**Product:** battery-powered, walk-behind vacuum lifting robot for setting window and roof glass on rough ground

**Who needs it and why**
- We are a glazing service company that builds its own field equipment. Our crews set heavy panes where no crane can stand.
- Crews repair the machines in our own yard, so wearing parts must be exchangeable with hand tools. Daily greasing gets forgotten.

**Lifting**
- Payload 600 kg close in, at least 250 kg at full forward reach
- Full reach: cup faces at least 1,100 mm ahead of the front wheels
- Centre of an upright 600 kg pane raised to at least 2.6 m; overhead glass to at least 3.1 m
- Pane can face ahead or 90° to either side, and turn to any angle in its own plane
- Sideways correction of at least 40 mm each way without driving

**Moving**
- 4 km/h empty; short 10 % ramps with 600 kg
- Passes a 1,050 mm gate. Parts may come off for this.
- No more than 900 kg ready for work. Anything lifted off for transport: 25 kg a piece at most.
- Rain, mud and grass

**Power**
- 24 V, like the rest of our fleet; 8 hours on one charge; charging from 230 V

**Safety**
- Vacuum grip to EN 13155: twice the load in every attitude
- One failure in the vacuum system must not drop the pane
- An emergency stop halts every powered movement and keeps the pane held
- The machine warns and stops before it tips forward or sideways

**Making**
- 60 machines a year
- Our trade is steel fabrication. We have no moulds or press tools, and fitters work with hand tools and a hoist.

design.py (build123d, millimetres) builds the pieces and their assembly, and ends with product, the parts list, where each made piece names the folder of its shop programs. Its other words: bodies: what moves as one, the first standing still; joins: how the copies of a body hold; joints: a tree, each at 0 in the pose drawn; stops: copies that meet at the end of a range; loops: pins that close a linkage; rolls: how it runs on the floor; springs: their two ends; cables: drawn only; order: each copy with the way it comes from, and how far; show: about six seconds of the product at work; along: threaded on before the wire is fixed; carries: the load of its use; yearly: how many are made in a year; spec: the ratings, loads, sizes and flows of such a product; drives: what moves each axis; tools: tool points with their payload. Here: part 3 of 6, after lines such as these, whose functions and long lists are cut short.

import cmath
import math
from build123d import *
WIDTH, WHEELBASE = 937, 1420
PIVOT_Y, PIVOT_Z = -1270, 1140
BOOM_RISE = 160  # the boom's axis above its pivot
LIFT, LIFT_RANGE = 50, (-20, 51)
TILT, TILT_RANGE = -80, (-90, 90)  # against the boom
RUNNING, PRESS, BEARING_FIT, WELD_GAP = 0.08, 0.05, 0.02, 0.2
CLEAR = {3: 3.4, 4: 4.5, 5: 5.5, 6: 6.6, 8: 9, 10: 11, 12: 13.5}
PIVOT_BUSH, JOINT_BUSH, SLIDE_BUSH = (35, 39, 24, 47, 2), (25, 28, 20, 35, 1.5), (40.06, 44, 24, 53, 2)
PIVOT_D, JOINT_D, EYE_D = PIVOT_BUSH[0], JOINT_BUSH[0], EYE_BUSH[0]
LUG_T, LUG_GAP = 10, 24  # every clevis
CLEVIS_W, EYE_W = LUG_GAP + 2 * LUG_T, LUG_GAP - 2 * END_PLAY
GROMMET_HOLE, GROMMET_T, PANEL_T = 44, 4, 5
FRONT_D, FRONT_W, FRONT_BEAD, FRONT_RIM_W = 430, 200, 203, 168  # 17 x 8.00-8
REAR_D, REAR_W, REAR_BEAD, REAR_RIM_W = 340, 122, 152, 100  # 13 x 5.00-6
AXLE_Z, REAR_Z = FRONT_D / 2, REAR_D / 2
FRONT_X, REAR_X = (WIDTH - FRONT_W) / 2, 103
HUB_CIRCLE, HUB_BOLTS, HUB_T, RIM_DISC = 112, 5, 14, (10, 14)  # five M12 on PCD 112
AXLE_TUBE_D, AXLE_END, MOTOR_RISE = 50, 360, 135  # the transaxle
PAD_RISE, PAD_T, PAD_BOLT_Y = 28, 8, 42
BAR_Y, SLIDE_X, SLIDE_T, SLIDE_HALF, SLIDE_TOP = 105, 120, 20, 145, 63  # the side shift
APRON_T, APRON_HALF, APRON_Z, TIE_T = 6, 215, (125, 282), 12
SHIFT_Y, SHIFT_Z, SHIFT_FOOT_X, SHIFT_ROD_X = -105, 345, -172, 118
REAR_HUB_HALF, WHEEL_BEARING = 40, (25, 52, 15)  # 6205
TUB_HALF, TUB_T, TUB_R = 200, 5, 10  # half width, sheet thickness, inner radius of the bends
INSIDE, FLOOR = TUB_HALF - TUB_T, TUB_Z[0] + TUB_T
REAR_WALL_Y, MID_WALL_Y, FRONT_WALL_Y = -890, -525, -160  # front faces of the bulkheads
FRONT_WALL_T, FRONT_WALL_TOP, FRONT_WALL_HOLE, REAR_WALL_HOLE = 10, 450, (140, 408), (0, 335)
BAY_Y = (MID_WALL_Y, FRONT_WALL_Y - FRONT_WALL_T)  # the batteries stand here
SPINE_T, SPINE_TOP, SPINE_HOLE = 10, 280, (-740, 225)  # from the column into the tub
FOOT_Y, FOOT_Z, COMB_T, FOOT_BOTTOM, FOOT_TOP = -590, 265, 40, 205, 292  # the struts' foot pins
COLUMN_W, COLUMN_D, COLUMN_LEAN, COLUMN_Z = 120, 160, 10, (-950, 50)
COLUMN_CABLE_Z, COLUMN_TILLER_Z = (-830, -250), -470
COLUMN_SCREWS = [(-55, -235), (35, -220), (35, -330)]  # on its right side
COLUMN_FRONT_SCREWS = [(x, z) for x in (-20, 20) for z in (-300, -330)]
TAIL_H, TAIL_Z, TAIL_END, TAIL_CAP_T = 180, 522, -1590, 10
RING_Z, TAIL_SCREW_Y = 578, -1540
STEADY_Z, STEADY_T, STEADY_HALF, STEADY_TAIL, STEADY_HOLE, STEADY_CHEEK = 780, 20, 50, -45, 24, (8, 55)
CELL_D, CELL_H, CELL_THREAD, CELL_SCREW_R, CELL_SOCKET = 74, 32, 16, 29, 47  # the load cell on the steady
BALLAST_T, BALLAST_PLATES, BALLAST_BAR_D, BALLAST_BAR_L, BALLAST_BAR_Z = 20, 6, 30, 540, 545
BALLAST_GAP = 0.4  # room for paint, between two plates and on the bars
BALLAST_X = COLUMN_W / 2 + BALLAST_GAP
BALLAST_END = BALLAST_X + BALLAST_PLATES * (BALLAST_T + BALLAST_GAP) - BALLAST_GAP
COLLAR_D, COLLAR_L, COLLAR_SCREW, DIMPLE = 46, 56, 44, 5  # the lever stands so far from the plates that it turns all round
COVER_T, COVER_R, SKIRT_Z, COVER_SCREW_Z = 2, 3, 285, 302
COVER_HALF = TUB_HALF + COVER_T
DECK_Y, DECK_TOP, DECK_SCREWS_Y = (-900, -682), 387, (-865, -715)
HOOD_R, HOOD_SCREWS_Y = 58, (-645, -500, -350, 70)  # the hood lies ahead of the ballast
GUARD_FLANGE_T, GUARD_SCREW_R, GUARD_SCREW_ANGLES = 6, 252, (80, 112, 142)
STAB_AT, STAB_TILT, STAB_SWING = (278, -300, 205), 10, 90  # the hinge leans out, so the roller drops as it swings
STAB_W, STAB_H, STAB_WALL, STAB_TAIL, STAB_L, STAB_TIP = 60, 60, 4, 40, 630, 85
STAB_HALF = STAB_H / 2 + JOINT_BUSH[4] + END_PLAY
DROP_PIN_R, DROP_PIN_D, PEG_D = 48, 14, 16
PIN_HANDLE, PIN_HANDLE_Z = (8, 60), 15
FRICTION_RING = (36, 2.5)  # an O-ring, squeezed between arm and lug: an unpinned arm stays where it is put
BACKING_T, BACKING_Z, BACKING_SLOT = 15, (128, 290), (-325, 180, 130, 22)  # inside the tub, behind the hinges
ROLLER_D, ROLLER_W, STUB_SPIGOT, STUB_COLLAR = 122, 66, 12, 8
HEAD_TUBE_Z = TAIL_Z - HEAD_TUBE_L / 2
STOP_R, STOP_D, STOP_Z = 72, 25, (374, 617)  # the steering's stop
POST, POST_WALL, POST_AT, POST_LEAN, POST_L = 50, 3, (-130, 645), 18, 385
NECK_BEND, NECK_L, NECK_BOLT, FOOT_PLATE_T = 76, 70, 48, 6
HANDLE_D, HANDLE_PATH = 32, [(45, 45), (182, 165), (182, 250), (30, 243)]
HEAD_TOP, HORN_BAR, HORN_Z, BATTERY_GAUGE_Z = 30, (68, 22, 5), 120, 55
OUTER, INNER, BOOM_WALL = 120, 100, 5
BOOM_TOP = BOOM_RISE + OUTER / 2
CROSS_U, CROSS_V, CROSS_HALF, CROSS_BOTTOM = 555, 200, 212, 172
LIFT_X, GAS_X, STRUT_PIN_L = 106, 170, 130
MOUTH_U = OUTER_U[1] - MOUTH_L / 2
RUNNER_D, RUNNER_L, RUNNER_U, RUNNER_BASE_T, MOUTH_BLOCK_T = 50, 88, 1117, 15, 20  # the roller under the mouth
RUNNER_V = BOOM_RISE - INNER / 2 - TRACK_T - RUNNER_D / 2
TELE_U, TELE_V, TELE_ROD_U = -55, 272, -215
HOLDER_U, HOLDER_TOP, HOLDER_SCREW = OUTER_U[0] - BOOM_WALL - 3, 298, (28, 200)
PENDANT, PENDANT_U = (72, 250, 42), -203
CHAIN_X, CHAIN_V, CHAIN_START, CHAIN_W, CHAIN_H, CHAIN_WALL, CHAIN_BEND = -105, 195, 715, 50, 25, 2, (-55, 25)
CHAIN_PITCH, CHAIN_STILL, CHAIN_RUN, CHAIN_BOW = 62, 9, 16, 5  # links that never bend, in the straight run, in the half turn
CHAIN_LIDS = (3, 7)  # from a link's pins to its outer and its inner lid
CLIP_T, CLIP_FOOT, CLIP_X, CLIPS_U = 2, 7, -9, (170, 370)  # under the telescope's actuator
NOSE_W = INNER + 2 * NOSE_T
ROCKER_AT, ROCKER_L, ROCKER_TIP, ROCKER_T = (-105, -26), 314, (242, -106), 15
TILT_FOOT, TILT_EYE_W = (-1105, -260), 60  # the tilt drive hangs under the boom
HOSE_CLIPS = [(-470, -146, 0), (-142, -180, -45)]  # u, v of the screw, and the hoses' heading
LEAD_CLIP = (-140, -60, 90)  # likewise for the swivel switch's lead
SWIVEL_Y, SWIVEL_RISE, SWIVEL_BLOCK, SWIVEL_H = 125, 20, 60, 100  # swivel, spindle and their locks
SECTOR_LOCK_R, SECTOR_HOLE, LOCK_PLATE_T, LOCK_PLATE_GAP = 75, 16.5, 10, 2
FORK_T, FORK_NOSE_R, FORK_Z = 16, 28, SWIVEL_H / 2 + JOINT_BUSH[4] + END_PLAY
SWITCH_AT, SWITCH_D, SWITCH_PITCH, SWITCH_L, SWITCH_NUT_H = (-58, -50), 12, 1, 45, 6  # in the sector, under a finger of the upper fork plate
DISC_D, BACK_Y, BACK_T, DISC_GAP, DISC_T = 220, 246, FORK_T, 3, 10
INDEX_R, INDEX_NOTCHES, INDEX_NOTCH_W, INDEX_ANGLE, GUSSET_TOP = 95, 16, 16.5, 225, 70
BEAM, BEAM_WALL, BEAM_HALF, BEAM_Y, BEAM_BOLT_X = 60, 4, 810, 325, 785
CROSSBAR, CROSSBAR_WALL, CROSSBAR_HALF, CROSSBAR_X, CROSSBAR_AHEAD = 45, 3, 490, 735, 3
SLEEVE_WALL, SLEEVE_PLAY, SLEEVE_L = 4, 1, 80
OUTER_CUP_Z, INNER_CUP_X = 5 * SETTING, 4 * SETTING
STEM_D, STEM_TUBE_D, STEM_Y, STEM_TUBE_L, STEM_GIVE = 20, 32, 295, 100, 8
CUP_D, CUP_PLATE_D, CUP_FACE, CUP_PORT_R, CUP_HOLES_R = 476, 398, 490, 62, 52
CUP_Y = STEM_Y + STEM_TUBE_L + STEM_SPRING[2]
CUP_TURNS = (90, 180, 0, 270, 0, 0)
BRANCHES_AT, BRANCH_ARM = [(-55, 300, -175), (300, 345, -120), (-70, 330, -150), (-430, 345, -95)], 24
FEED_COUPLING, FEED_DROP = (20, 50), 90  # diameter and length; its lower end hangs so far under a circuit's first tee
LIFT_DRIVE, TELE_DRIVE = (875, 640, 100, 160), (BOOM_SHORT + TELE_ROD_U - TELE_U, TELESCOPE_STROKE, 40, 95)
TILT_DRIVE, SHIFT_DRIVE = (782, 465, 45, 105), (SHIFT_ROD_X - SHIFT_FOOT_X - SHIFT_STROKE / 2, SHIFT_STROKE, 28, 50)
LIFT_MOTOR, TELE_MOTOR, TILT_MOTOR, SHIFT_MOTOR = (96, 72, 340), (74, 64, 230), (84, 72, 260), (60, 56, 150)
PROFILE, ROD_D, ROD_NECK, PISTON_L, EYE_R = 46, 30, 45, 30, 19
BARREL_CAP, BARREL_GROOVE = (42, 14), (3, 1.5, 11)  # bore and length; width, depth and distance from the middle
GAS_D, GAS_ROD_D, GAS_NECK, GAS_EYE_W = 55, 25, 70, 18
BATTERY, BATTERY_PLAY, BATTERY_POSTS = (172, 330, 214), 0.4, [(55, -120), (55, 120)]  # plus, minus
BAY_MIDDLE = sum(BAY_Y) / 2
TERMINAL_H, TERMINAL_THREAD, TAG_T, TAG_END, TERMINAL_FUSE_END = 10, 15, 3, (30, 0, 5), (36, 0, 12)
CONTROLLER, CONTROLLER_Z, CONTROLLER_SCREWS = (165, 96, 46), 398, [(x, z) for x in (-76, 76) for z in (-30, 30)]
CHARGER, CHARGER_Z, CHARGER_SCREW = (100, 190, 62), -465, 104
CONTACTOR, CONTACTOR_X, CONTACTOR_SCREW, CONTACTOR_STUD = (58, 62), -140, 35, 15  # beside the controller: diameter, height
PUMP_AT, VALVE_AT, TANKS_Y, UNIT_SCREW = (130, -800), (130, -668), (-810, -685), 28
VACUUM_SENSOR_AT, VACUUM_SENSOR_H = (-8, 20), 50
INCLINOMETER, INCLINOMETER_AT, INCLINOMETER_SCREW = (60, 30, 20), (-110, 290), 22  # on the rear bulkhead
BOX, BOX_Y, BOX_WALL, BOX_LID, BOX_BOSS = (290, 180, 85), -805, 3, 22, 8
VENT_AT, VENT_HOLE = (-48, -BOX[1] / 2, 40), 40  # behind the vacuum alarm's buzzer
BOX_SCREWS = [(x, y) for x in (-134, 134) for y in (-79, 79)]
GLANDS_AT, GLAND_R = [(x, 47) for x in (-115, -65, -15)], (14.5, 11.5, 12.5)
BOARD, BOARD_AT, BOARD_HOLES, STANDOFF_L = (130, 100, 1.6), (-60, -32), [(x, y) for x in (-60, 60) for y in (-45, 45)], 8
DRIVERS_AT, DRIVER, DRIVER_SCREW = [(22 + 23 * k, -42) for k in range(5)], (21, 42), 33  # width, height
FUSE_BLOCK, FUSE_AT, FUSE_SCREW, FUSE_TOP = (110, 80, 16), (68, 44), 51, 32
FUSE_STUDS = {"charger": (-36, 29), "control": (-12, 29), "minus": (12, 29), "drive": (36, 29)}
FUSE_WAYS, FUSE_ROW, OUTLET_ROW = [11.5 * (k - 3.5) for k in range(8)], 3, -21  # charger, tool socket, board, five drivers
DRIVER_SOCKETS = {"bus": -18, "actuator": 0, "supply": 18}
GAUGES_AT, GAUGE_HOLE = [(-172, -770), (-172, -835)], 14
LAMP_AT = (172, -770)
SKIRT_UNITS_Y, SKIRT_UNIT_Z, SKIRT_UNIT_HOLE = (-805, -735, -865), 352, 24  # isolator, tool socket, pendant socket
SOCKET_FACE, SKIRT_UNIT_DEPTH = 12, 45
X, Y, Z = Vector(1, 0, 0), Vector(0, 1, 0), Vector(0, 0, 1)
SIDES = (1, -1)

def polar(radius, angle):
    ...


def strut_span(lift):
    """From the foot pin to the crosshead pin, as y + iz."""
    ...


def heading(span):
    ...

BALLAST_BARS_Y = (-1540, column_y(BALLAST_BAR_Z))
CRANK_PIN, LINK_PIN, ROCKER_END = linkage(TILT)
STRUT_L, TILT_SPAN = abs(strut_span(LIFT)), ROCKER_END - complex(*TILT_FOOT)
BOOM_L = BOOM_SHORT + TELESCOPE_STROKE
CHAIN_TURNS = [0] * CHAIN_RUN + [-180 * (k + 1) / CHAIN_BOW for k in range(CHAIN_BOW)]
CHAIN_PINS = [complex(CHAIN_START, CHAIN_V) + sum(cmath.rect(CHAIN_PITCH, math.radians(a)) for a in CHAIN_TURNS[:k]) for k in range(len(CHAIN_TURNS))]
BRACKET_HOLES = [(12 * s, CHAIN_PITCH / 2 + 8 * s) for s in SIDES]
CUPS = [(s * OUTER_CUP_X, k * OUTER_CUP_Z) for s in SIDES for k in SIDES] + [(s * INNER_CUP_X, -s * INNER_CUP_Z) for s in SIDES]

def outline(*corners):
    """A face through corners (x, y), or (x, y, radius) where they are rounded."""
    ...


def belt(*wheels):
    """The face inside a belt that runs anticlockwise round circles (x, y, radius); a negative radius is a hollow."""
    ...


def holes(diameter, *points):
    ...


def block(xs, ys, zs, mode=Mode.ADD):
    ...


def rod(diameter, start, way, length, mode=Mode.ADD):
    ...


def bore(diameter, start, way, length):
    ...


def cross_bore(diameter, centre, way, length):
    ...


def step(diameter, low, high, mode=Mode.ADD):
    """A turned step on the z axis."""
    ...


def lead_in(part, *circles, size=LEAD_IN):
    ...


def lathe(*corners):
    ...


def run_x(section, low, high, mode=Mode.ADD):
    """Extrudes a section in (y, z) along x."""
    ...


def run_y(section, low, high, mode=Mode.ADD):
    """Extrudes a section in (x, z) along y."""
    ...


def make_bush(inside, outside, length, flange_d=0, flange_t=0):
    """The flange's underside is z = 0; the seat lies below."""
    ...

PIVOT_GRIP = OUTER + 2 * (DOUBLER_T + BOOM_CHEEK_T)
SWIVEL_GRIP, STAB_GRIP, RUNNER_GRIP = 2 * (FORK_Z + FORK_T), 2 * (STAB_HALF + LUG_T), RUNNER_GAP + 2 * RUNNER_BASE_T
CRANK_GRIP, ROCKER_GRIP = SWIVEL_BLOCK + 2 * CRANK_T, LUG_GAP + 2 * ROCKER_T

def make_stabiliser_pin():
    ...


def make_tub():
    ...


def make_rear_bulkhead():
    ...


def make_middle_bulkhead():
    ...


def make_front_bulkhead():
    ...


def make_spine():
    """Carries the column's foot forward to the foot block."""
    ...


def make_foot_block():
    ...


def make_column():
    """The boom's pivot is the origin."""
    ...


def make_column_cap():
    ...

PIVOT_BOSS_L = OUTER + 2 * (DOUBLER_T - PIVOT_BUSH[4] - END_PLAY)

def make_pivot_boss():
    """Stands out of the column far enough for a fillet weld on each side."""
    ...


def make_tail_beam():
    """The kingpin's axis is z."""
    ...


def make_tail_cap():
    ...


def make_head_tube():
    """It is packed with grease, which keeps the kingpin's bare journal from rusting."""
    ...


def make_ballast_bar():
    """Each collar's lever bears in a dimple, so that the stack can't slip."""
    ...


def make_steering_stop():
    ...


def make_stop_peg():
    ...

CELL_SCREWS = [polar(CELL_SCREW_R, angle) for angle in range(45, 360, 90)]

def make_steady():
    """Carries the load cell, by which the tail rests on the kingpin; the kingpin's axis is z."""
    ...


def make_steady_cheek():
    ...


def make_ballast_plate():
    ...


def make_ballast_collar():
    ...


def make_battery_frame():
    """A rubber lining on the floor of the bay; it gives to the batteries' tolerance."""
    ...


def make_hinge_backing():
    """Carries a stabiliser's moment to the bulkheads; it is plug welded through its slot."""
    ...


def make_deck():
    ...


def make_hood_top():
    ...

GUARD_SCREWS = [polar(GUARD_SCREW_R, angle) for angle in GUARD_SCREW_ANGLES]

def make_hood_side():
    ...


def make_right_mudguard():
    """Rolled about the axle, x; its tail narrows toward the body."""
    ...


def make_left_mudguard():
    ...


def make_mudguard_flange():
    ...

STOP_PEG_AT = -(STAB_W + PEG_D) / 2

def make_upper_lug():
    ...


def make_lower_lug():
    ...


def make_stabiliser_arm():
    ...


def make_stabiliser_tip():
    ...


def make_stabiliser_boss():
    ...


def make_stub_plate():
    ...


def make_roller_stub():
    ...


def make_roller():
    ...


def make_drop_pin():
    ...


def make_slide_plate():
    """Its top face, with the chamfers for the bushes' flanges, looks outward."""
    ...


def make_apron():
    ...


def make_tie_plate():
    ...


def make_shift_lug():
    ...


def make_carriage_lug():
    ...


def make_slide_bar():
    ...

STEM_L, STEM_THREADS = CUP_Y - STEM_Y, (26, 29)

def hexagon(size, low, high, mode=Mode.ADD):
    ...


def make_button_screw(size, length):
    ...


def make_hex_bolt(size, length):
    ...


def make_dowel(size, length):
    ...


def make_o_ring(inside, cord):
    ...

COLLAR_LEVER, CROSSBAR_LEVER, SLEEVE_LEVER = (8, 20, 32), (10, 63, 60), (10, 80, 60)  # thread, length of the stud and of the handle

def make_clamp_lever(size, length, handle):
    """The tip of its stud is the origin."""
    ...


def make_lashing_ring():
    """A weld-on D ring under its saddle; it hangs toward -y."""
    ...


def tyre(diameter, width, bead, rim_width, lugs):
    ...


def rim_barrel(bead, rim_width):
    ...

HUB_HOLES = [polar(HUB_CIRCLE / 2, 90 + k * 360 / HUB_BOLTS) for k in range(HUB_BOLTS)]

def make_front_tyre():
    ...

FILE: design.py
def make_rear_tyre():
    return tyre(REAR_D, REAR_W, REAR_BEAD, REAR_RIM_W, 30)


def make_front_rim():
    with BuildPart() as rim:
        rim_barrel(FRONT_BEAD, FRONT_RIM_W)
        step(FRONT_BEAD - 20, *RIM_DISC)
        step(60.2, *RIM_DISC, Mode.SUBTRACT)
        for x, y in HUB_HOLES:
            bore(CLEAR[12], (x, y, 0), Z, 20)
    return rim.part


def make_rear_rim():
    seat, width = WHEEL_BEARING[1] - BEARING_FIT, WHEEL_BEARING[2]
    with BuildPart() as rim:
        rim_barrel(REAR_BEAD, REAR_RIM_W)
        step(REAR_BEAD - 20, 8, 13)
        step(seat + 8, -REAR_HUB_HALF, REAR_HUB_HALF)
        step(seat - 6, -REAR_HUB_HALF, REAR_HUB_HALF, Mode.SUBTRACT)
        for low in (-REAR_HUB_HALF, REAR_HUB_HALF - width):
            step(seat, low, low + width, Mode.SUBTRACT)
    return rim.part


HUB_FACE = FRONT_X + RIM_DISC[0]
GEARBOX_X, MOTOR_END, BRAKE_D, BRAKE_END = (-114, -54), 66, 130, 114


def make_transaxle():
    """Axle tubes, pads and gear case, about the axle's middle."""
    with BuildPart() as axle:
        rod(AXLE_TUBE_D, (-AXLE_END, 0, 0), X, 2 * AXLE_END)
        run_x(belt((0, 0, 72), (0, MOTOR_RISE, 62)), *GEARBOX_X)
        rod(96, (GEARBOX_X[1], 0, 0), X, 40)  # the differential
        for s in SIDES:
            block((s * (SLIDE_X - 3), s * (SLIDE_X + SLIDE_T + 3)), (-60, 60), (PAD_RISE - PAD_T, PAD_RISE))
            for k in SIDES:
                bore(CLEAR[10], (s * (SLIDE_X + SLIDE_T / 2), k * PAD_BOLT_Y, PAD_RISE), -Z, PAD_T)
            bore(30.1, (s * AXLE_END, 0, 0), X * -s, 90)
            bore(38, (s * (AXLE_END - 20), 0, 0), X * -s, 16.2)
    return axle.part


def make_traction_motor():
    """The ribbed motor with its brake and release lever; its axis is z, from the gear case."""
    length, brake = MOTOR_END - GEARBOX_X[1], BRAKE_END - GEARBOX_X[1]
    with BuildPart() as motor:
        step(107, 0, length)
        with Locations((0, 0, length / 2)), PolarLocations(54, 16):
            Box(7, 5, length - 16)
        step(BRAKE_D, length, brake)
        block((-6, 6), (30, 105), (brake, brake + 5))
    return motor.part


def make_front_hub():
    """The flange's face is z = 0; the half shaft runs into the axle tube."""
    inset = HUB_FACE - AXLE_END
    with BuildPart() as hub:
        step(140, -HUB_T, 0)
        step(60, 0, 14)
        step(44, 6, 14, Mode.SUBTRACT)
        hexagon(24, 6, 16)  # the half shaft's nut
        step(30, -inset - 88, 0)
        step(37.8, -inset - 36.1, -inset - 20.1)
        for x, y in HUB_HOLES:
            bore(12, (x, y, 0), -Z, HUB_T)
    return hub.part


# ================================================================ actuators and gas springs; the foot's eye is the origin, z the screw
def eye(width, hole, neck, radius=EYE_R, turned=False):
    """An eye at the origin, on a flat neck that runs to z = neck."""
    run, way = (run_y, Y) if turned else (run_x, X)
    ends = [(-radius * 0.7, neck, 0), (radius * 0.7, neck, 0)]
    run(belt((0, 0, radius), *ends[:: 1 if neck < 0 else -1]), -width / 2, width / 2)
    cross_bore(hole, (0, 0, 0), way, width)


def gear_motor(drive, motor, hole=EYE_D, turned=False, profile=PROFILE, width=EYE_W):
    """Foot, gear case and motor, which lies toward +y."""
    (_, _, low, high), (diameter, offset, end) = drive, motor
    with BuildPart() as case:
        eye(width, hole, low, max(EYE_R, hole - 1), turned)
        extrude(Plane.XY.offset(low) * belt((0, 0, profile / 2 + 8), (0, offset, diameter / 2 + 1)), high - low)
        rod(diameter, (0, offset, high), Z, end - high)
        fillet(case.edges().filter_by(GeomType.CIRCLE).sort_by(Axis.Z)[-1], 8)
        rod(16, (0, offset, end), Z, 12)  # the cable's socket
    return case.part


def barrel_bores(drive, rod_d, neck=ROD_NECK):
    """The nut's travel inside a barrel: its ends are the stops."""
    closed, stroke = drive[:2]
    mouth = closed - neck
    step(rod_d + 8.2, mouth - 10 - stroke - PISTON_L, mouth - 10, Mode.SUBTRACT)
    step(rod_d + 0.1, mouth - 10, mouth, Mode.SUBTRACT)


def barrel(drive, rod_d=ROD_D, neck=ROD_NECK, profile=PROFILE, capped=False):
    """An extruded tube, with two grooves in each flank."""
    width, depth, offset = BARREL_GROOVE
    mouth = drive[0] - neck
    with BuildPart() as tube:
        with BuildSketch(Plane.XY.offset(drive[3])):
            RectangleRounded(profile, profile, 5)
            with GridLocations(profile, 2 * offset, 2, 2):
                Rectangle(2 * depth, width, mode=Mode.SUBTRACT)
        extrude(amount=mouth - drive[3] - capped * BARREL_CAP[1])
        if capped:
            step(BARREL_CAP[0], mouth - BARREL_CAP[1], mouth)
        barrel_bores(drive, rod_d, neck)
    return tube.part


def barrel_cap(drive):
    """The black collar round the rod's wiper."""
    hole, length = BARREL_CAP
    with BuildPart() as cap:
        with BuildSketch(Plane.XY.offset(drive[0] - ROD_NECK - length)):
            RectangleRounded(PROFILE, PROFILE, 8)
            holes(hole, (0, 0))
        extrude(amount=length)
    return cap.part


def piston_rod(drive, diameter=ROD_D, neck=ROD_NECK, width=EYE_W, hole=EYE_D, radius=EYE_R - 2):
    """Its own eye is the origin."""
    end = -neck - 10 - drive[1]
    with BuildPart() as ram:
        eye(width, hole, 5 - neck, radius)
        step(diameter, end, 5 - neck)
        step(diameter + 8, end - PISTON_L, end)
    return ram.part


def make_gas_spring():
    with BuildPart() as body:
        eye(GAS_EYE_W, EYE_D, GAS_NECK, EYE_R - 2)
        step(GAS_D, GAS_NECK, LIFT_DRIVE[0] - ROD_NECK)
        lead_in(body, (GAS_D, GAS_NECK), (GAS_D, LIFT_DRIVE[0] - ROD_NECK), size=3)
        barrel_bores(LIFT_DRIVE, GAS_ROD_D)
    return body.part


def chain_link(bracket=False):
    """From its holes at the origin to its studs, one pitch along y. A bracket has screw holes and is open on top."""
    r, outer, inner, span = CHAIN_H / 2, CHAIN_W / 2, CHAIN_W / 2 - CHAIN_WALL, (14, CHAIN_PITCH - 14)
    room = inner - 0.2 - CHAIN_WALL
    with BuildPart() as link:
        block((-outer, outer), span, (-r, r))
        for s in SIDES:
            run_x(belt((0, 0, r), (span[0], -r, 0), (span[0], r, 0)), *sorted((s * inner, s * outer)))
            run_x(belt((CHAIN_PITCH, 0, r), (span[1], r, 0), (span[1], -r, 0)), *sorted((s * (inner - 0.2), s * room)))
        cross_bore(10, (0, 0, 0), X, CHAIN_W)
        rod(10, (-outer, CHAIN_PITCH, 0), X, CHAIN_W)
        block((-room, room), (0, 2 * CHAIN_PITCH), (CHAIN_WALL - r, r if bracket else r - CHAIN_WALL), Mode.SUBTRACT)
        for s, gap in () if bracket else zip(SIDES, CHAIN_LIDS):
            block((0.4 - room, room - 0.4), (gap, CHAIN_PITCH - gap), (s * (r - CHAIN_WALL), s * r))
        for x, y in BRACKET_HOLES if bracket else ():
            bore(CLEAR[5], (x, y, 0), -Z, r)
    return link.part


def make_chain_run():
    """The first bracket, and the links after it that never bend."""
    with BuildPart() as run:
        add(chain_link(bracket=True))
        with Locations(*[(0, k * CHAIN_PITCH) for k in range(1, CHAIN_STILL)]):
            add(chain_link())
    return run.part


# ================================================================ cups; z points at the glass from the stem's shoulder
CUP_DEPTH = CUP_FACE - CUP_Y


def make_cup_plate():
    with BuildPart() as plate:
        lathe((0, 0), (22, 0), (24, 20), (78, 22), (82, 27), (CUP_PLATE_D / 2, 29), (CUP_PLATE_D / 2, 38), (0, 38))
        step(16, 0, STEM_THREADS[1] + 4, Mode.SUBTRACT)
        bore(8, (CUP_PORT_R, 0, 0), Z, 38)
        for angle in range(45, 360, 90):
            bore(7, (*polar(CUP_HOLES_R, angle), 0), Z, 32)
    return plate.part


def make_cup_seal():
    rim, lip = CUP_PLATE_D / 2, CUP_D / 2
    with BuildPart() as seal:
        lathe((0, 38), (rim, 38), (rim, 30), (rim + 12, 32), (lip, CUP_DEPTH - 3), (lip, CUP_DEPTH), (lip - 8, CUP_DEPTH), (rim, 46), (0, 46))
        bore(8, (CUP_PORT_R, 0, 0), Z, CUP_DEPTH)
        step(12, 43, CUP_DEPTH, Mode.SUBTRACT)
    return seal.part


COUPLING_END = (CUP_PORT_R, 62, 2)


def make_cup_coupling():
    """A G1/4 elbow with a self-closing quick coupling."""
    x, end, z = COUPLING_END
    with BuildPart() as elbow:
        rod(18, (x, 0, z - 9), Z, 30 - z)
        rod(15, (x, 0, z), Y, end)
        rod(23, (x, 22, z), Y, 26)
        add(make_cup_plate(), mode=Mode.SUBTRACT)
        bore(8, (x, 0, z), Z, 40)
        bore(8, (x, 0, z), Y, end)
    return elbow.part


def make_hose_branch():
    """A tee with a union nut on each end: its run is x, its stem points to -z."""
    with BuildPart() as tee:
        for diameter, mode in ((18, Mode.ADD), (8, Mode.SUBTRACT)):
            rod(diameter, (-BRANCH_ARM, 0, 0), X, 2 * BRANCH_ARM, mode)
            rod(diameter - 1, (0, 0, 0), -Z, BRANCH_ARM, mode)
    return tee.part


def make_feed_coupling():
    """Parts by itself before its hose can tear. Only the half toward the cups shuts: they keep their vacuum,
    while the open hose lets air to the circuit's sensor, which sets off the alarm."""
    diameter, length = FEED_COUPLING
    with BuildPart() as coupling:
        step(15, 0, length)
        step(diameter, 12, length - 16)
        step(10, 0, length, Mode.SUBTRACT)
    return coupling.part

# ================================================================ controls
def make_tiller_head():
    """Its spigot points to -z, into the neck; +y is its top."""
    # a moulded case with flat flanks
    with BuildPart() as head:
        run_y(outline((-45, 0, 8), (45, 0, 8), (88, 70, 30), (78, 180, 15), (40, 185), (40, 222), (-40, 222), (-40, 185), (-78, 180, 15), (-88, 70, 30)), -35, HEAD_TOP)
        fillet(head.edges().group_by(Axis.Y)[-1].filter_by(lambda e: e.center().Z < 170), 6)
        for s in SIDES:
            with BuildLine(Plane.XZ.offset(16.5)) as loop:
                FilletPolyline(*[(s * x, z) for x, z in HANDLE_PATH], radius=28)
            sweep(Plane(loop.line @ 0, z_dir=loop.line % 0) * Face(Wire.make_circle(HANDLE_D / 2)), loop.line)
        block((-40, 40), (-35, 0), (222, 262))
        spigot = POST / 2 - POST_WALL - 0.2
        extrude(outline(*[(s * spigot, k * spigot, 4) for s, k in ((-1, -1), (1, -1), (1, 1), (-1, 1))]), -42)
        cross_bore(CLEAR[8], (0, 0, NECK_BOLT - NECK_L), X, POST)
    return head.part


def make_battery_gauge():
    with BuildPart() as gauge:
        step(52, 0, 4)
        step(44, 3, 4, Mode.SUBTRACT)
    return gauge.part


def make_horn_bar():
    with BuildPart() as bar:
        with BuildSketch():
            SlotOverall(*HORN_BAR[:2])
        extrude(amount=HORN_BAR[2])
        fillet(bar.edges().group_by(Axis.Z)[-1], 2)
    return bar.part


def make_belly_button():
    with BuildPart() as button:
        run_x(outline((0, 222), (0, 262), (-36, 262), (-36, 288, 14), (34, 288, 32), (34, 222)), -39, 39)
        with BuildSketch(Plane.XZ) as plan:
            add(outline((-39, 200), (39, 200), (39, 288, 22), (-39, 288, 22)))
        extrude(amount=50, both=True, mode=Mode.INTERSECT)
    return button.part


def make_throttle_wing():
    """Its shaft is z, from the head's flank."""
    with BuildPart() as wing:
        step(30, 0, 22)
        extrude(Plane.XY.offset(8) * belt((0, -18, 5), (0, 0, 9), (0, 26, 5), (0, 0, 9)), 36)
    return wing.part


PENDANT_MAGNETS, MAGNET = (-50, 70), (32, 7)
PENDANT_KEYS, PENDANT_STOP = [(s * 17, 78 - 40 * k) for k in range(4) for s in SIDES], (-14, -92)


def make_pendant():
    with BuildPart() as case:
        with BuildSketch():
            RectangleRounded(*PENDANT[:2], 8)
        extrude(amount=PENDANT[2])
        fillet(case.edges().group_by(Axis.Z)[-1], 4)
        for y in PENDANT_MAGNETS:
            bore(MAGNET[0] + 1, (0, y, 0), Z, MAGNET[1])
            bore(5, (0, y, MAGNET[1]), Z, 10)
    return case.part


def make_pendant_magnet():
    with BuildPart() as pot:
        step(MAGNET[0], 0, MAGNET[1])
        step(5, MAGNET[1], MAGNET[1] + 8)
    return pot.part


def make_pendant_key():
    """A toggle in its boot."""
    with BuildPart() as key:
        lathe((0, 0), (9.5, 0), (9.5, 5, 2), (3, 9), (2.5, 22, 1.5), (0, 22))
    return key.part


def make_stop_button():
    with BuildPart() as button:
        lathe((0, 0), (11, 0), (11, 10), (16, 12), (16, 22, 6), (0, 22))
    return button.part


# ================================================================ supply and vacuum
def make_battery():
    width, length, height = BATTERY
    with BuildPart() as case:
        with BuildSketch():
            RectangleRounded(width, length, 8)
        extrude(amount=height)
        for x, y in BATTERY_POSTS:
            rod(18, (x, y, height), Z, TERMINAL_H)
            bore(8, (x, y, height + TERMINAL_H), -Z, TERMINAL_THREAD)  # M8 terminals
    return case.part


def terminal_tag():
    """The eye that a terminal bolt clamps; its tongue points along x."""
    with BuildSketch() as tag:
        add(belt((0, 0, 9), (14, -5, 0), (14, 5, 0)))
        holes(8.4, (0, 0))
    extrude(tag.sketch, TAG_T)


def make_cable_lug():
    with BuildPart() as tag:
        terminal_tag()
        rod(11, (12, 0, TAG_END[2]), X, TAG_END[0] - 12)
    return tag.part


def make_terminal_fuse():
    with BuildPart() as holder:
        terminal_tag()
        block((12, TERMINAL_FUSE_END[0]), (-11, 11), (0, 2 * TERMINAL_FUSE_END[2]))
    return holder.part


def make_load_cell():
    """A pancake cell, screwed down by its rim; the steady shaft is screwed through its middle."""
    with BuildPart() as cell:
        step(CELL_D, 0, CELL_H)
        lead_in(cell, (CELL_D, CELL_H))
        rod(12, (0, 0, CELL_H / 2), Y, CELL_SOCKET)
        step(CELL_THREAD, 0, CELL_H, Mode.SUBTRACT)
        for x, y in CELL_SCREWS:
            bore(CLEAR[6], (x, y, 0), Z, CELL_H)
    return cell.part


def make_swivel_switch():
    """Its face is z = 0, and its lead leaves toward -z."""
    with BuildPart() as switch:
        step(SWITCH_D, -SWITCH_L, 0)
    return switch.part


def make_inclinometer():
    length, width, height = INCLINOMETER
    with BuildPart() as case:
        with BuildSketch():
            RectangleRounded(length, width, 3)
            holes(CLEAR[4], *[(s * INCLINOMETER_SCREW, 0) for s in SIDES])
        extrude(amount=height)
        rod(12, (0, 0, height / 2), Y, width / 2 + 10)  # the lead's socket
    return case.part


CONTACTOR_TOP, CONTACTOR_COIL = CONTACTOR[1] + 14, (0, -19)


def make_contactor():
    diameter, height = CONTACTOR
    with BuildPart() as case:
        with BuildSketch():
            SlotCenterToCenter(2 * CONTACTOR_SCREW, 16)
            holes(CLEAR[5], *[(s * CONTACTOR_SCREW, 0) for s in SIDES])
        extrude(amount=5)
        step(diameter, 0, height)
        block((-1, 1), (-12, diameter / 2 - 2), (height, CONTACTOR_TOP))  # a wall between the studs
        for s in SIDES:
            rod(14, (s * CONTACTOR_STUD, 0, 0), Z, CONTACTOR_TOP)
        rod(10, (*CONTACTOR_COIL, 0), Z, CONTACTOR_TOP)
    return case.part


CONTROLLER_POSTS = [(x, 18) for x in (-36, -12, 12, 36)]


def make_traction_controller():
    length, width, height = CONTROLLER
    with BuildPart() as case:
        block((-length / 2, length / 2), (-width / 2, width / 2), (0, 5))
        block((-length / 2 + 14, length / 2 - 14), (-width / 2, width / 2), (5, height - 10))
        block((-50, 50), (-8, 40), (0, height - 4))
        block((-45, 45), (-40, -22), (0, height))  # signal sockets
        for x, y in CONTROLLER_POSTS:
            rod(12, (x, y, 0), Z, height)
        for x, y in CONTROLLER_SCREWS:
            bore(CLEAR[5], (x, y, 0), Z, 5)
    return case.part


def make_charger():
    width, length, height = CHARGER
    with BuildPart() as case:
        run_y(outline((-width / 2, 0), (width / 2, 0), (width / 2, height, 12), (-width / 2, height, 12)), -length / 2, length / 2)
        block((-15, 15), (-CHARGER_SCREW - 9, CHARGER_SCREW + 9), (0, 4))
        for s in SIDES:
            bore(CLEAR[5], (0, s * CHARGER_SCREW, 0), Z, 4)
    return case.part


def floor_threads():
    for s in SIDES:
        bore(6, (0, s * UNIT_SCREW, 0), Z, 12)


PUMP_PORT, VALVE_TOP, TANK_TOP = (0, 45, 122), 80, 170


def make_vacuum_pump():
    with BuildPart() as pump:
        block((-40, 40), (-70, 70), (0, 16))
        rod(72, (0, -78, 50), Y, 95)
        block((-38, 38), (12, 78), (10, 108))
        rod(14, (*PUMP_PORT[:2], 108), Z, PUMP_PORT[2] - 108)
        floor_threads()
    return pump.part


def make_valve_block():
    """Check valve, release valve, vacuum switch and water trap of one circuit."""
    with BuildPart() as valves:
        block((-45, 45), (-38, 38), (0, VALVE_TOP - 10))
        for x, y in VALVE_PORTS:
            rod(14, (x, y, 0), Z, VALVE_TOP)
        rod(30, (26, 18, 0), Z, VALVE_TOP + 25)
        bore(10, (*VACUUM_SENSOR_AT, VALVE_TOP - 10), -Z, 12)
        floor_threads()
    return valves.part


def make_vacuum_sensor():
    """It reads the cups' side of the check valve."""
    with BuildPart() as sensor:
        step(10, -8, 0)
        hexagon(19, 0, 10)
        step(18, 10, VACUUM_SENSOR_H - 10)
        step(12, 10, VACUUM_SENSOR_H)
    return sensor.part


VALVE_PORTS = [(-30, -24), (-30, 0), (0, -24), (30, -24)]


def make_vacuum_tank():
    with BuildPart() as tank:
        lathe((0, 0), (40, 0), (40, 14), (54, 22, 12), (54, TANK_TOP - 10, 30), (7, TANK_TOP - 10), (7, TANK_TOP), (0, TANK_TOP))
        floor_threads()
    return tank.part


def panel_unit(hole, bezel, height, depth):
    """A unit that its own ring nut clamps in the deck; the deck's face is z = 0."""
    step(bezel, 0, height)
    step(hole - 0.2, -depth, 0)


def make_panel_nut(hole):
    with BuildPart() as nut:
        hexagon(hole + 7, 0, 5)
        step(hole - 0.2, 0, 5, Mode.SUBTRACT)
    return nut.part


def make_vacuum_gauge():
    with BuildPart() as gauge:
        panel_unit(GAUGE_HOLE, 48, 24, 20)
        step(42, 22, 24, Mode.SUBTRACT)
    return gauge.part


def make_warning_lamp():
    with BuildPart() as lamp:
        panel_unit(SKIRT_UNIT_HOLE, 46, 55, 20)
        fillet(lamp.edges().sort_by(Axis.Z)[-1], 12)
    return lamp.part


def make_isolator():
    with BuildPart() as switch:
        panel_unit(SKIRT_UNIT_HOLE, 40, 10, SKIRT_UNIT_DEPTH)
        step(14, 10, 30)
        block((-24, 24), (-4, 4), (26, 44))
    return switch.part


def socket(bezel, pole_d, poles):
    with BuildPart() as case:
        panel_unit(SKIRT_UNIT_HOLE, bezel, SOCKET_FACE, SKIRT_UNIT_DEPTH)
        for x, y in poles:
            bore(pole_d, (x, y, SOCKET_FACE), -Z, 10)
        block((-1.5, 1.5), (9.5, bezel), (SOCKET_FACE - 6, SOCKET_FACE), Mode.SUBTRACT)  # the plug's key
    return case.part


def make_panel_socket():
    return socket(36, 4, [(6 * s, 0) for s in SIDES])


def make_pendant_socket():
    return socket(30, 1.2, [polar(7, 40 * k) for k in range(9)] + [polar(2.5, 120 * k) for k in range(3)])


MODULE_SCREWS = [(x, y + s * DRIVER_SCREW) for x, y in DRIVERS_AT for s in SIDES] + [(FUSE_AT[0] + s * FUSE_SCREW, FUSE_AT[1]) for s in SIDES]
BOX_THREADS = [(4, x, y) for x, y in MODULE_SCREWS]
BOX_THREADS += [(3, BOARD_AT[0] + x, BOARD_AT[1] + y) for x, y in BOARD_HOLES]


def make_control_box():
    length, width, height = BOX
    with BuildPart() as box:
        with BuildSketch():
            RectangleRounded(length, width, 8)
        extrude(amount=height)
        block((BOX_WALL - length / 2, length / 2 - BOX_WALL), (BOX_WALL - width / 2, width / 2 - BOX_WALL), (BOX_WALL, height), Mode.SUBTRACT)
        for size, x, y in BOX_THREADS:
            rod(10, (x, y, 0), Z, BOX_BOSS)
            bore(size, (x, y, BOX_BOSS), -Z, 7)
        for x, y in BOX_SCREWS:
            rod(17, (x, y, 0), Z, height)
            bore(6, (x, y, 0), Z, 12)
            bore(5, (x, y, height), -Z, 12)
        for x, y in GLANDS_AT:
            bore(GROMMET_HOLE, (x, y, 0), Z, BOX_WALL)
        bore(VENT_HOLE, VENT_AT, Y, BOX_WALL)
    return box.part


def make_box_lid():
    length, width, _ = BOX
    with BuildPart() as lid:
        with BuildSketch():
            RectangleRounded(length, width, 8)
        extrude(amount=BOX_LID)
        fillet(lid.edges().group_by(Axis.Z)[-1], 3)
        block((BOX_WALL - length / 2, length / 2 - BOX_WALL), (BOX_WALL - width / 2, width / 2 - BOX_WALL), (0, BOX_LID - BOX_WALL), Mode.SUBTRACT)
        for x, y in BOX_SCREWS:
            rod(17, (x, y, 0), Z, BOX_LID - 1)
            bore(CLEAR[5], (x, y, 0), Z, BOX_LID)
    return lid.part


def make_driver():
    width, height = DRIVER
    with BuildPart() as module:
        block((-width / 2, width / 2), (-DRIVER_SCREW - 5, DRIVER_SCREW + 5), (0, 3))
        block((-width / 2, width / 2), (7 - DRIVER_SCREW, DRIVER_SCREW - 7), (0, height - 8))
        for s in SIDES:
            bore(CLEAR[4], (0, s * DRIVER_SCREW, 0), Z, 3)
        for y in DRIVER_SOCKETS.values():
            block((3 - width / 2, width / 2 - 3), (y - 6, y + 6), (0, height))
    return module.part


def make_fuse_block():
    """Four M6 studs between walls, eight blade fuses, and for each way an outlet with plus and minus."""
    length, width, height = FUSE_BLOCK
    with BuildPart() as case:
        block((-length / 2, length / 2), (-width / 2, width / 2), (0, 3))
        block((4 - FUSE_SCREW, FUSE_SCREW - 4), (-width / 2, width / 2), (0, height))
        for s in SIDES:
            bore(CLEAR[4], (s * FUSE_SCREW, 0, 0), Z, 3)
        for x, y in FUSE_STUDS.values():
            rod(12, (x, y, 0), Z, FUSE_TOP)
        for x in (-24, 0, 24):
            block((x - 1, x + 1), (17, width / 2), (0, FUSE_TOP))
        for x in FUSE_WAYS:
            block((x - 2.6, x + 2.6), (FUSE_ROW - 9.5, FUSE_ROW + 9.5), (0, height + 13))
            block((x - 5, x + 5), (OUTLET_ROW - 9, OUTLET_ROW + 9), (0, FUSE_TOP))
    return case.part


# ================================================================ places
def at(point, way):
    """The origin at the point, with z along the way."""
    return Plane(point, z_dir=way).location


def frame(point, x_way, z_way):
    return Plane(point, x_dir=x_way, z_dir=z_way).location


def side(x):
    """For a plate drawn in (y, z), from x to the right."""
    return frame((x, 0, 0), Y, X)


def pair(inner, thickness):
    return [side(inner), side(-inner - thickness)]


def across(y):
    """For a plate drawn in (x, z), from y to the rear."""
    return frame((0, y, 0), X, -Y)


def outboard(x, y=0, z=0):
    """Right and left, with z pointing outward."""
    return [frame((s * x, y, z), Y * s, X * s) for s in SIDES]


def on(base, places):
    return [base * place for place in places]


def each(bases, *places):
    return [base * place for base in bases for place in places]


def copies(piece, places):
    return [place * piece for place in places]


def up(z):
    return Pos(0, 0, z)


FLIP = Rot(180, 0, 0)
AXLE = Pos(0, 0, AXLE_Z)
KING = Pos(0, -WHEELBASE, 0)
COLUMN = Pos(0, PIVOT_Y, PIVOT_Z) * Rot(COLUMN_LEAN, 0, 0)
BOOM = Pos(0, PIVOT_Y, PIVOT_Z) * Rot(LIFT, 0, 0)
TUBE = BOOM * up(BOOM_RISE)
NOSE = TUBE * Pos(0, BOOM_L, 0)
HEAD = NOSE * Rot(TILT, 0, 0)
SWIVEL = HEAD * Pos(0, SWIVEL_Y, SWIVEL_RISE)
STRUTS = Pos(0, FOOT_Y, FOOT_Z) * Rot(heading(strut_span(LIFT)) - 90, 0, 0)
ROCKER = NOSE * Pos(0, *ROCKER_AT) * Rot(heading(LINK_PIN - complex(*ROCKER_AT)), 0, 0)
LINK = NOSE * Pos(0, CRANK_PIN.real, CRANK_PIN.imag) * Rot(heading(LINK_PIN - CRANK_PIN), 0, 0)
TILT_AXIS = NOSE * Pos(0, *TILT_FOOT) * Rot(heading(TILT_SPAN), 0, 0) * frame((0, 0, 0), -X, Y)
TELE_AXIS = BOOM * frame((0, TELE_U, TELE_V), -X, Y)
SHIFT_AXIS = frame((SHIFT_FOOT_X, SHIFT_Y, SHIFT_Z), Y, X)
POST_AXIS = KING * Pos(0, *POST_AT) * Rot(POST_LEAN, 0, 0)
NECK = POST_AXIS * up(POST_L) * Rot(NECK_BEND, 0, 0)
TILLER_HEAD = NECK * up(NECK_L)
PENDANT_ON = BOOM * Pos(0, PENDANT_U, HOLDER_TOP)
BOX_ON = Pos(0, BOX_Y, DECK_TOP)
CONTROLLER_ON = across(BAY_Y[1]) * Pos(0, CONTROLLER_Z, 0)
CONTACTOR_ON = CONTROLLER_ON * Pos(CONTACTOR_X, 0)
INCLINOMETER_ON = frame((INCLINOMETER_AT[0], REAR_WALL_Y, INCLINOMETER_AT[1]), -X, Y)
CHARGER_ON = COLUMN * frame((0, COLUMN_D / 2, CHARGER_Z), -X, Y)
FRONT_WHEELS, REAR_WHEELS = outboard(FRONT_X, 0, AXLE_Z), outboard(REAR_X, -WHEELBASE, REAR_Z)
HINGES = [Pos(s * STAB_AT[0], *STAB_AT[1:]) * Rot(0, s * STAB_TILT, 0) for s in SIDES]
TIPS = each(HINGES, Pos(0, -STAB_L, 0) * Rot(-STAB_TILT, 0, 0))
STUBS = each(TIPS, frame((0, -STAB_TIP - STUB_SPIGOT, 0), X, -Y))
LIFTERS, GAS_SPRINGS = ([STRUTS * Pos(s * x, 0, 0) for s in SIDES] for x in (LIFT_X, GAS_X))
STEMS = [HEAD * frame((x, STEM_Y, z), X, Y) * Rot(0, 0, turn) for (x, z), turn in zip(CUPS, CUP_TURNS)]
DROP_PINS = each(HINGES, Pos(0, -DROP_PIN_R, STAB_GRIP / 2))
CUPS_ON = each(STEMS, up(STEM_L))
BRANCHES = [HEAD * Pos(point) for point in BRANCHES_AT]
FEEDS = each(BRANCHES[::2], up(-FEED_DROP))
SWITCH_ON = SWIVEL * Pos(*SWITCH_AT, SWIVEL_H / 2)
COLLARS = [place for y in BALLAST_BARS_Y for place in outboard(BALLAST_END, y, BALLAST_BAR_Z)]
CUP_SLEEVES = [HEAD * Pos(s * CROSSBAR_X, BEAM_Y + CROSSBAR_AHEAD - SLEEVE_PLAY, k * OUTER_CUP_Z) for s in SIDES for k in SIDES]
BEAM_SLEEVES = [HEAD * frame((s * INNER_CUP_X, BEAM_Y, s * SLEEVE_PLAY), Y * -1, X * s) for s in SIDES]
PLUNGERS = [SWIVEL * Pos(0, SECTOR_LOCK_R, FORK_Z + FORK_T), HEAD * across(BACK_Y) * Pos(*polar(INDEX_R, INDEX_ANGLE))]
WEAR_PADS = on(TUBE, [frame(way * (OUTER / 2 - BOOM_WALL) + Y * MOUTH_U, along, -way) for way, along in ((X, Z), (-X, Z), (Z, X))])
PUMPS, VALVES = ([Pos(s * x, y, FLOOR) for s in SIDES] for x, y in (PUMP_AT, VALVE_AT))
VACUUM_SENSORS = each(VALVES, Pos(*VACUUM_SENSOR_AT, VALVE_TOP - 10))
TANKS = [Pos(0, y, FLOOR) * Rot(0, 0, 90) for y in TANKS_Y]
# the batteries lie across the bay, so that each lifts out ahead of the lift motors with the boom down
BATTERIES = [Pos(0, BAY_MIDDLE - s * (BATTERY[0] + BATTERY_PLAY) / 2, FLOOR) * Rot(0, 0, 90 * s) for s in SIDES]
# each terminal's battery and post, and the way that its lead points; the second battery's minus has two leads
TERMINALS = [Pos((BATTERIES[k] * Pos(*BATTERY_POSTS[post], BATTERY[2] + TERMINAL_H)).position) * Rot(0, 0, way) for k, post, way in ((0, 0, 190), (0, 1, 180), (1, 0, 180), (1, 1, 150))]
TERMINALS += [TERMINALS[-1] * up(TAG_T) * Rot(0, 0, 65)]
CELL_ON = KING * up(STEADY_Z + STEADY_T)
LAMP = Pos(*LAMP_AT, DECK_TOP)
CLIPS = [BOOM * Pos(CLIP_X, u, BOOM_TOP) * Rot(0, 0, 180) for u in CLIPS_U]
CLIPS += [NOSE * Pos(-NOSE_W / 2, u, v) * Rot(way, 0, 0) * frame((0, 0, 0), -Z, -X) for u, v, way in (*HOSE_CLIPS, LEAD_CLIP)]
CROSSBARS = [HEAD * Pos(s * CROSSBAR_X, BEAM_Y + CROSSBAR_AHEAD, 0) for s in SIDES]
GAUGES = [Pos(x, y, DECK_TOP) for x, y in GAUGES_AT]
SKIRT_UNITS = [frame((COVER_HALF, y, SKIRT_UNIT_Z), Y, X) for y in SKIRT_UNITS_Y]
MODULES = [BOX_ON * Pos(x, y, BOX_BOSS) for x, y in (*DRIVERS_AT, FUSE_AT)]
BOARD_ON = BOX_ON * Pos(*BOARD_AT, BOX_BOSS + STANDOFF_L)
CHAIN = [BOOM * Pos(CHAIN_X, pin.real, pin.imag) * Rot(turn, 0, 0) for pin, turn in zip(CHAIN_PINS, CHAIN_TURNS)]
CHAIN_BRACKETS = [CHAIN[0], CHAIN[-1] * Rot(0, 180, 0)]
CHAIN_SCREWS = each(CHAIN_BRACKETS, *[Pos(x, y, CHAIN_WALL - CHAIN_H / 2) for x, y in BRACKET_HOLES])


def cross_pin(base, y, z, grip):
    """A pin along x with its head on the right."""
    return base * frame((grip / 2, y, z), Y, X), grip


# each pin with a keeper: where its head lies, and its grip
PIVOT_PINS = [cross_pin(BOOM, 0, 0, PIVOT_GRIP)]
NOSE_PINS = [cross_pin(NOSE, *point, NOSE_W) for point in ((0, 0), ROCKER_AT, TILT_FOOT)]
CRANK_PINS = [cross_pin(NOSE, CRANK_PIN.real, CRANK_PIN.imag, CRANK_GRIP)]
ROCKER_PINS = [cross_pin(NOSE, p.real, p.imag, ROCKER_GRIP) for p in (LINK_PIN, ROCKER_END)]
EYE_PINS = [cross_pin(BOOM, u, TELE_V, CLEVIS_W) for u in (TELE_U, BOOM_L + TELE_ROD_U)]
SWIVEL_PINS, RUNNER_PINS = [(SWIVEL * up(SWIVEL_GRIP / 2), SWIVEL_GRIP)], [cross_pin(BOOM, RUNNER_U, RUNNER_V, RUNNER_GRIP)]
STRUT_PINS = outboard(TUB_HALF, FOOT_Y, FOOT_Z) + on(BOOM, outboard(CROSS_HALF, CROSS_U, CROSS_V))
STAB_PINS = [(hinge * up(STAB_GRIP / 2), STAB_GRIP) for hinge in HINGES]


def heads(pins):
    return [place for place, _ in pins]


def tails(pins):
    return [place * up(-grip) * FLIP for place, grip in pins]


KEEPERS = tails(NOSE_PINS + CRANK_PINS + ROCKER_PINS + EYE_PINS + SWIVEL_PINS + RUNNER_PINS + STAB_PINS) + each(STUBS, up(STUB_COLLAR + ROLLER_W - 10 + 0.5))
LARGE_KEEPERS = tails(PIVOT_PINS) + [place for s in SIDES for place in outboard(TUB_HALF, s * BAR_Y, AXLE_Z)]
GROMMETS = [across(REAR_WALL_Y) * Pos(*REAR_WALL_HOLE)]
GROMMETS += on(COLUMN, [*[at((0, COLUMN_D / 2, z), -Y) for z in COLUMN_CABLE_Z], at((-COLUMN_W / 2, 0, COLUMN_TILLER_Z), X)])
GLANDS = [BOX_ON * Pos(x, y, -COVER_T) for x, y in GLANDS_AT]

if __name__ == "__main__":
    assembly = Compound(children=[
        # chassis
        make_tub(),  # Tub-1
        *copies(make_spine(), pair(COLUMN_W / 2, SPINE_T)),  # Spine
        across(REAR_WALL_Y) * make_rear_bulkhead(),  # Rear bulkhead-1
        across(MID_WALL_Y) * make_middle_bulkhead(),  # Middle bulkhead-1
        across(FRONT_WALL_Y) * make_front_bulkhead(),  # Front bulkhead-1
        *copies(make_hinge_backing(), pair(INSIDE - BACKING_T, BACKING_T)),  # Hinge backing
        Pos(0, BAY_MIDDLE, FLOOR) * make_battery_frame(),  # Battery frame-1
        across(FOOT_Y + COMB_T / 2) * make_foot_block(),  # Foot block-1
        COLUMN * make_column(),  # Column-1
        COLUMN * up(COLUMN_Z[1]) * make_column_cap(),  # Column cap-1
        *copies(make_button_screw(5, 6), [COLUMN * at((COLUMN_W / 2, y, z), X) for y, z in COLUMN_SCREWS]),  # Column screw
        *copies(make_button_screw(5, 6), [COLUMN * at((x, COLUMN_D / 2, z), Y) for x, z in COLUMN_FRONT_SCREWS]),  # Column screw
        COLUMN * side(-PIVOT_BOSS_L / 2) * make_pivot_boss(),  # Pivot boss-1
        KING * up(TAIL_Z) * make_tail_beam(),  # Tail beam-1
        across(TAIL_END) * Pos(0, TAIL_Z) * make_tail_cap(),  # Tail cap-1
        Pos(0, TAIL_SCREW_Y, TAIL_Z + TAIL_H / 2) * make_hex_bolt(8, 16),  # Tail screw-1
        across(TAIL_END - TAIL_CAP_T) * Pos(0, RING_Z) * make_lashing_ring(),  # Lashing ring-1
        KING * up(HEAD_TUBE_Z) * make_head_tube(),  # Head tube-1
        KING * up(STEADY_Z) * make_steady(),  # Steady-1
        *copies(make_steady_cheek(), on(CELL_ON, pair(STEADY_HALF - STEADY_CHEEK[0], STEADY_CHEEK[0]))),  # Steady cheek
        *copies(make_ballast_bar(), [frame((0, y, BALLAST_BAR_Z), Y, X) for y in BALLAST_BARS_Y]),  # Ballast bar
        *copies(make_upper_lug(), [HINGES[0] * up(STAB_HALF), HINGES[1] * up(STAB_HALF + LUG_T) * Rot(0, 180, 0)]),  # Upper lug
        *copies(make_lower_lug(), [HINGES[0] * up(-STAB_HALF - LUG_T), HINGES[1] * up(-STAB_HALF) * Rot(0, 180, 0)]),  # Lower lug
        *copies(make_stop_peg(), [hinge * Pos(s * STOP_PEG_AT, STOP_PEG_AT, -STAB_HALF) for hinge, s in zip(HINGES, SIDES)]),  # Stop peg
        KING * Pos(0, STOP_R, 0) * make_steering_stop(),  # Steering stop-1
        *copies(make_shift_lug(), [Pos(SHIFT_FOOT_X, FRONT_WALL_Y, SHIFT_Z + z) for z in (LUG_GAP / 2, -CLEVIS_W / 2)]),  # Shift lug
        *copies(make_ballast_plate(), [place for k in range(BALLAST_PLATES) for place in pair(BALLAST_X + k * (BALLAST_T + BALLAST_GAP), BALLAST_T)]),  # Ballast plate
        *copies(make_ballast_collar(), COLLARS),  # Ballast collar
        *copies(make_clamp_lever(*COLLAR_LEVER), each(COLLARS, frame((0, DIMPLE - BALLAST_BAR_D / 2, COLLAR_SCREW), X, -Y))),  # Collar lever
        # covers
        make_deck(),  # Deck-1
        make_hood_top(),  # Hood top-1
        *copies(make_hood_side(), pair(TUB_HALF, COVER_T)),  # Hood side
        AXLE * Pos(COVER_HALF, 0, 0) * make_right_mudguard(),  # Right mudguard-1
        AXLE * Pos(-COVER_HALF, 0, 0) * make_left_mudguard(),  # Left mudguard-1
        *copies(make_mudguard_flange(), on(AXLE, pair(COVER_HALF, GUARD_FLANGE_T))),  # Mudguard flange
        *copies(make_button_screw(6, 8), [at((s * TUB_HALF, y, AXLE_Z + z), X * -s) for s in SIDES for y, z in GUARD_SCREWS]),  # Mudguard screw
        *copies(make_button_screw(5, 8), [place for y in HOOD_SCREWS_Y + DECK_SCREWS_Y for place in outboard(COVER_HALF, y, COVER_SCREW_Z)]),  # Cover screw
        # stabilisers
        *copies(make_stabiliser_arm(), HINGES),  # Stabiliser arm
        *copies(make_stabiliser_tip(), TIPS),  # Stabiliser tip
        *copies(make_stabiliser_boss(), each(HINGES, up(-STAB_H / 2))),  # Stabiliser boss
        *copies(make_stub_plate(), each(STUBS, up(-STUB_SPIGOT))),  # Stub plate
        *copies(make_roller_stub(), STUBS),  # Roller stub
        *copies(make_roller(), each(STUBS, up(STUB_COLLAR + 0.25))),  # Roller
        *copies(make_stabiliser_pin(), heads(STAB_PINS)),  # Stabiliser pin
        *copies(make_drop_pin(), DROP_PINS),  # Drop pin
        *copies(make_dowel(*PIN_HANDLE), each(DROP_PINS, at((0, -PIN_HANDLE[1] / 2, PIN_HANDLE_Z), Y))),  # Pin handle

        *copies(make_o_ring(*FRICTION_RING), each(HINGES, *[up(s * (STAB_H / 2 + STAB_HALF) / 2) for s in SIDES])),  # Friction ring
        # front axle and side shift
        *copies(make_slide_plate(), on(AXLE, outboard(SLIDE_X))),  # Slide plate
        across(SLIDE_HALF + APRON_T) * make_apron(),  # Apron-1
        across(-SLIDE_HALF) * make_tie_plate(),  # Tie plate-1
        *copies(make_carriage_lug(), [Pos(SHIFT_ROD_X, -SLIDE_HALF, SHIFT_Z + z) for z in (LUG_GAP / 2, -CLEVIS_W / 2)]),  # Carriage lug
        *copies(make_bush(*SLIDE_BUSH), [place for s in SIDES for place in outboard(SLIDE_X + SLIDE_T, s * BAR_Y, AXLE_Z)]),  # Slide bush
        *copies(make_slide_bar(), [at((0, s * BAR_Y, AXLE_Z), X) for s in SIDES]),  # Slide bar
        AXLE * make_transaxle(),  # Transaxle-1
        AXLE * side(GEARBOX_X[1]) * Pos(0, MOTOR_RISE) * make_traction_motor(),  # Traction motor-1
        *copies(make_front_hub(), each(FRONT_WHEELS, up(RIM_DISC[0]))),  # Front hub
        *copies(make_hex_bolt(10, 25), [at((s * (SLIDE_X + SLIDE_T / 2), k * PAD_BOLT_Y, AXLE_Z + PAD_RISE - PAD_T), -Z) for s in SIDES for k in SIDES]),  # Axle bolt
        *copies(make_front_rim(), FRONT_WHEELS),  # Front rim
        *copies(make_front_tyre(), FRONT_WHEELS),  # Front tyre
        *copies(make_hex_bolt(12, 20), each(FRONT_WHEELS, *[Pos(x, y, RIM_DISC[1]) for x, y in HUB_HOLES])),  # Wheel bolt
        SHIFT_AXIS * gear_motor(SHIFT_DRIVE, SHIFT_MOTOR, 12.2, turned=True),  # Shift motor-1
        SHIFT_AXIS * barrel(SHIFT_DRIVE),  # Shift barrel-1
        SHIFT_AXIS * up(SHIFT_ROD_X - SHIFT_FOOT_X) * Rot(0, 0, 90) * piston_rod(SHIFT_DRIVE, hole=12.2),  # Shift rod-1
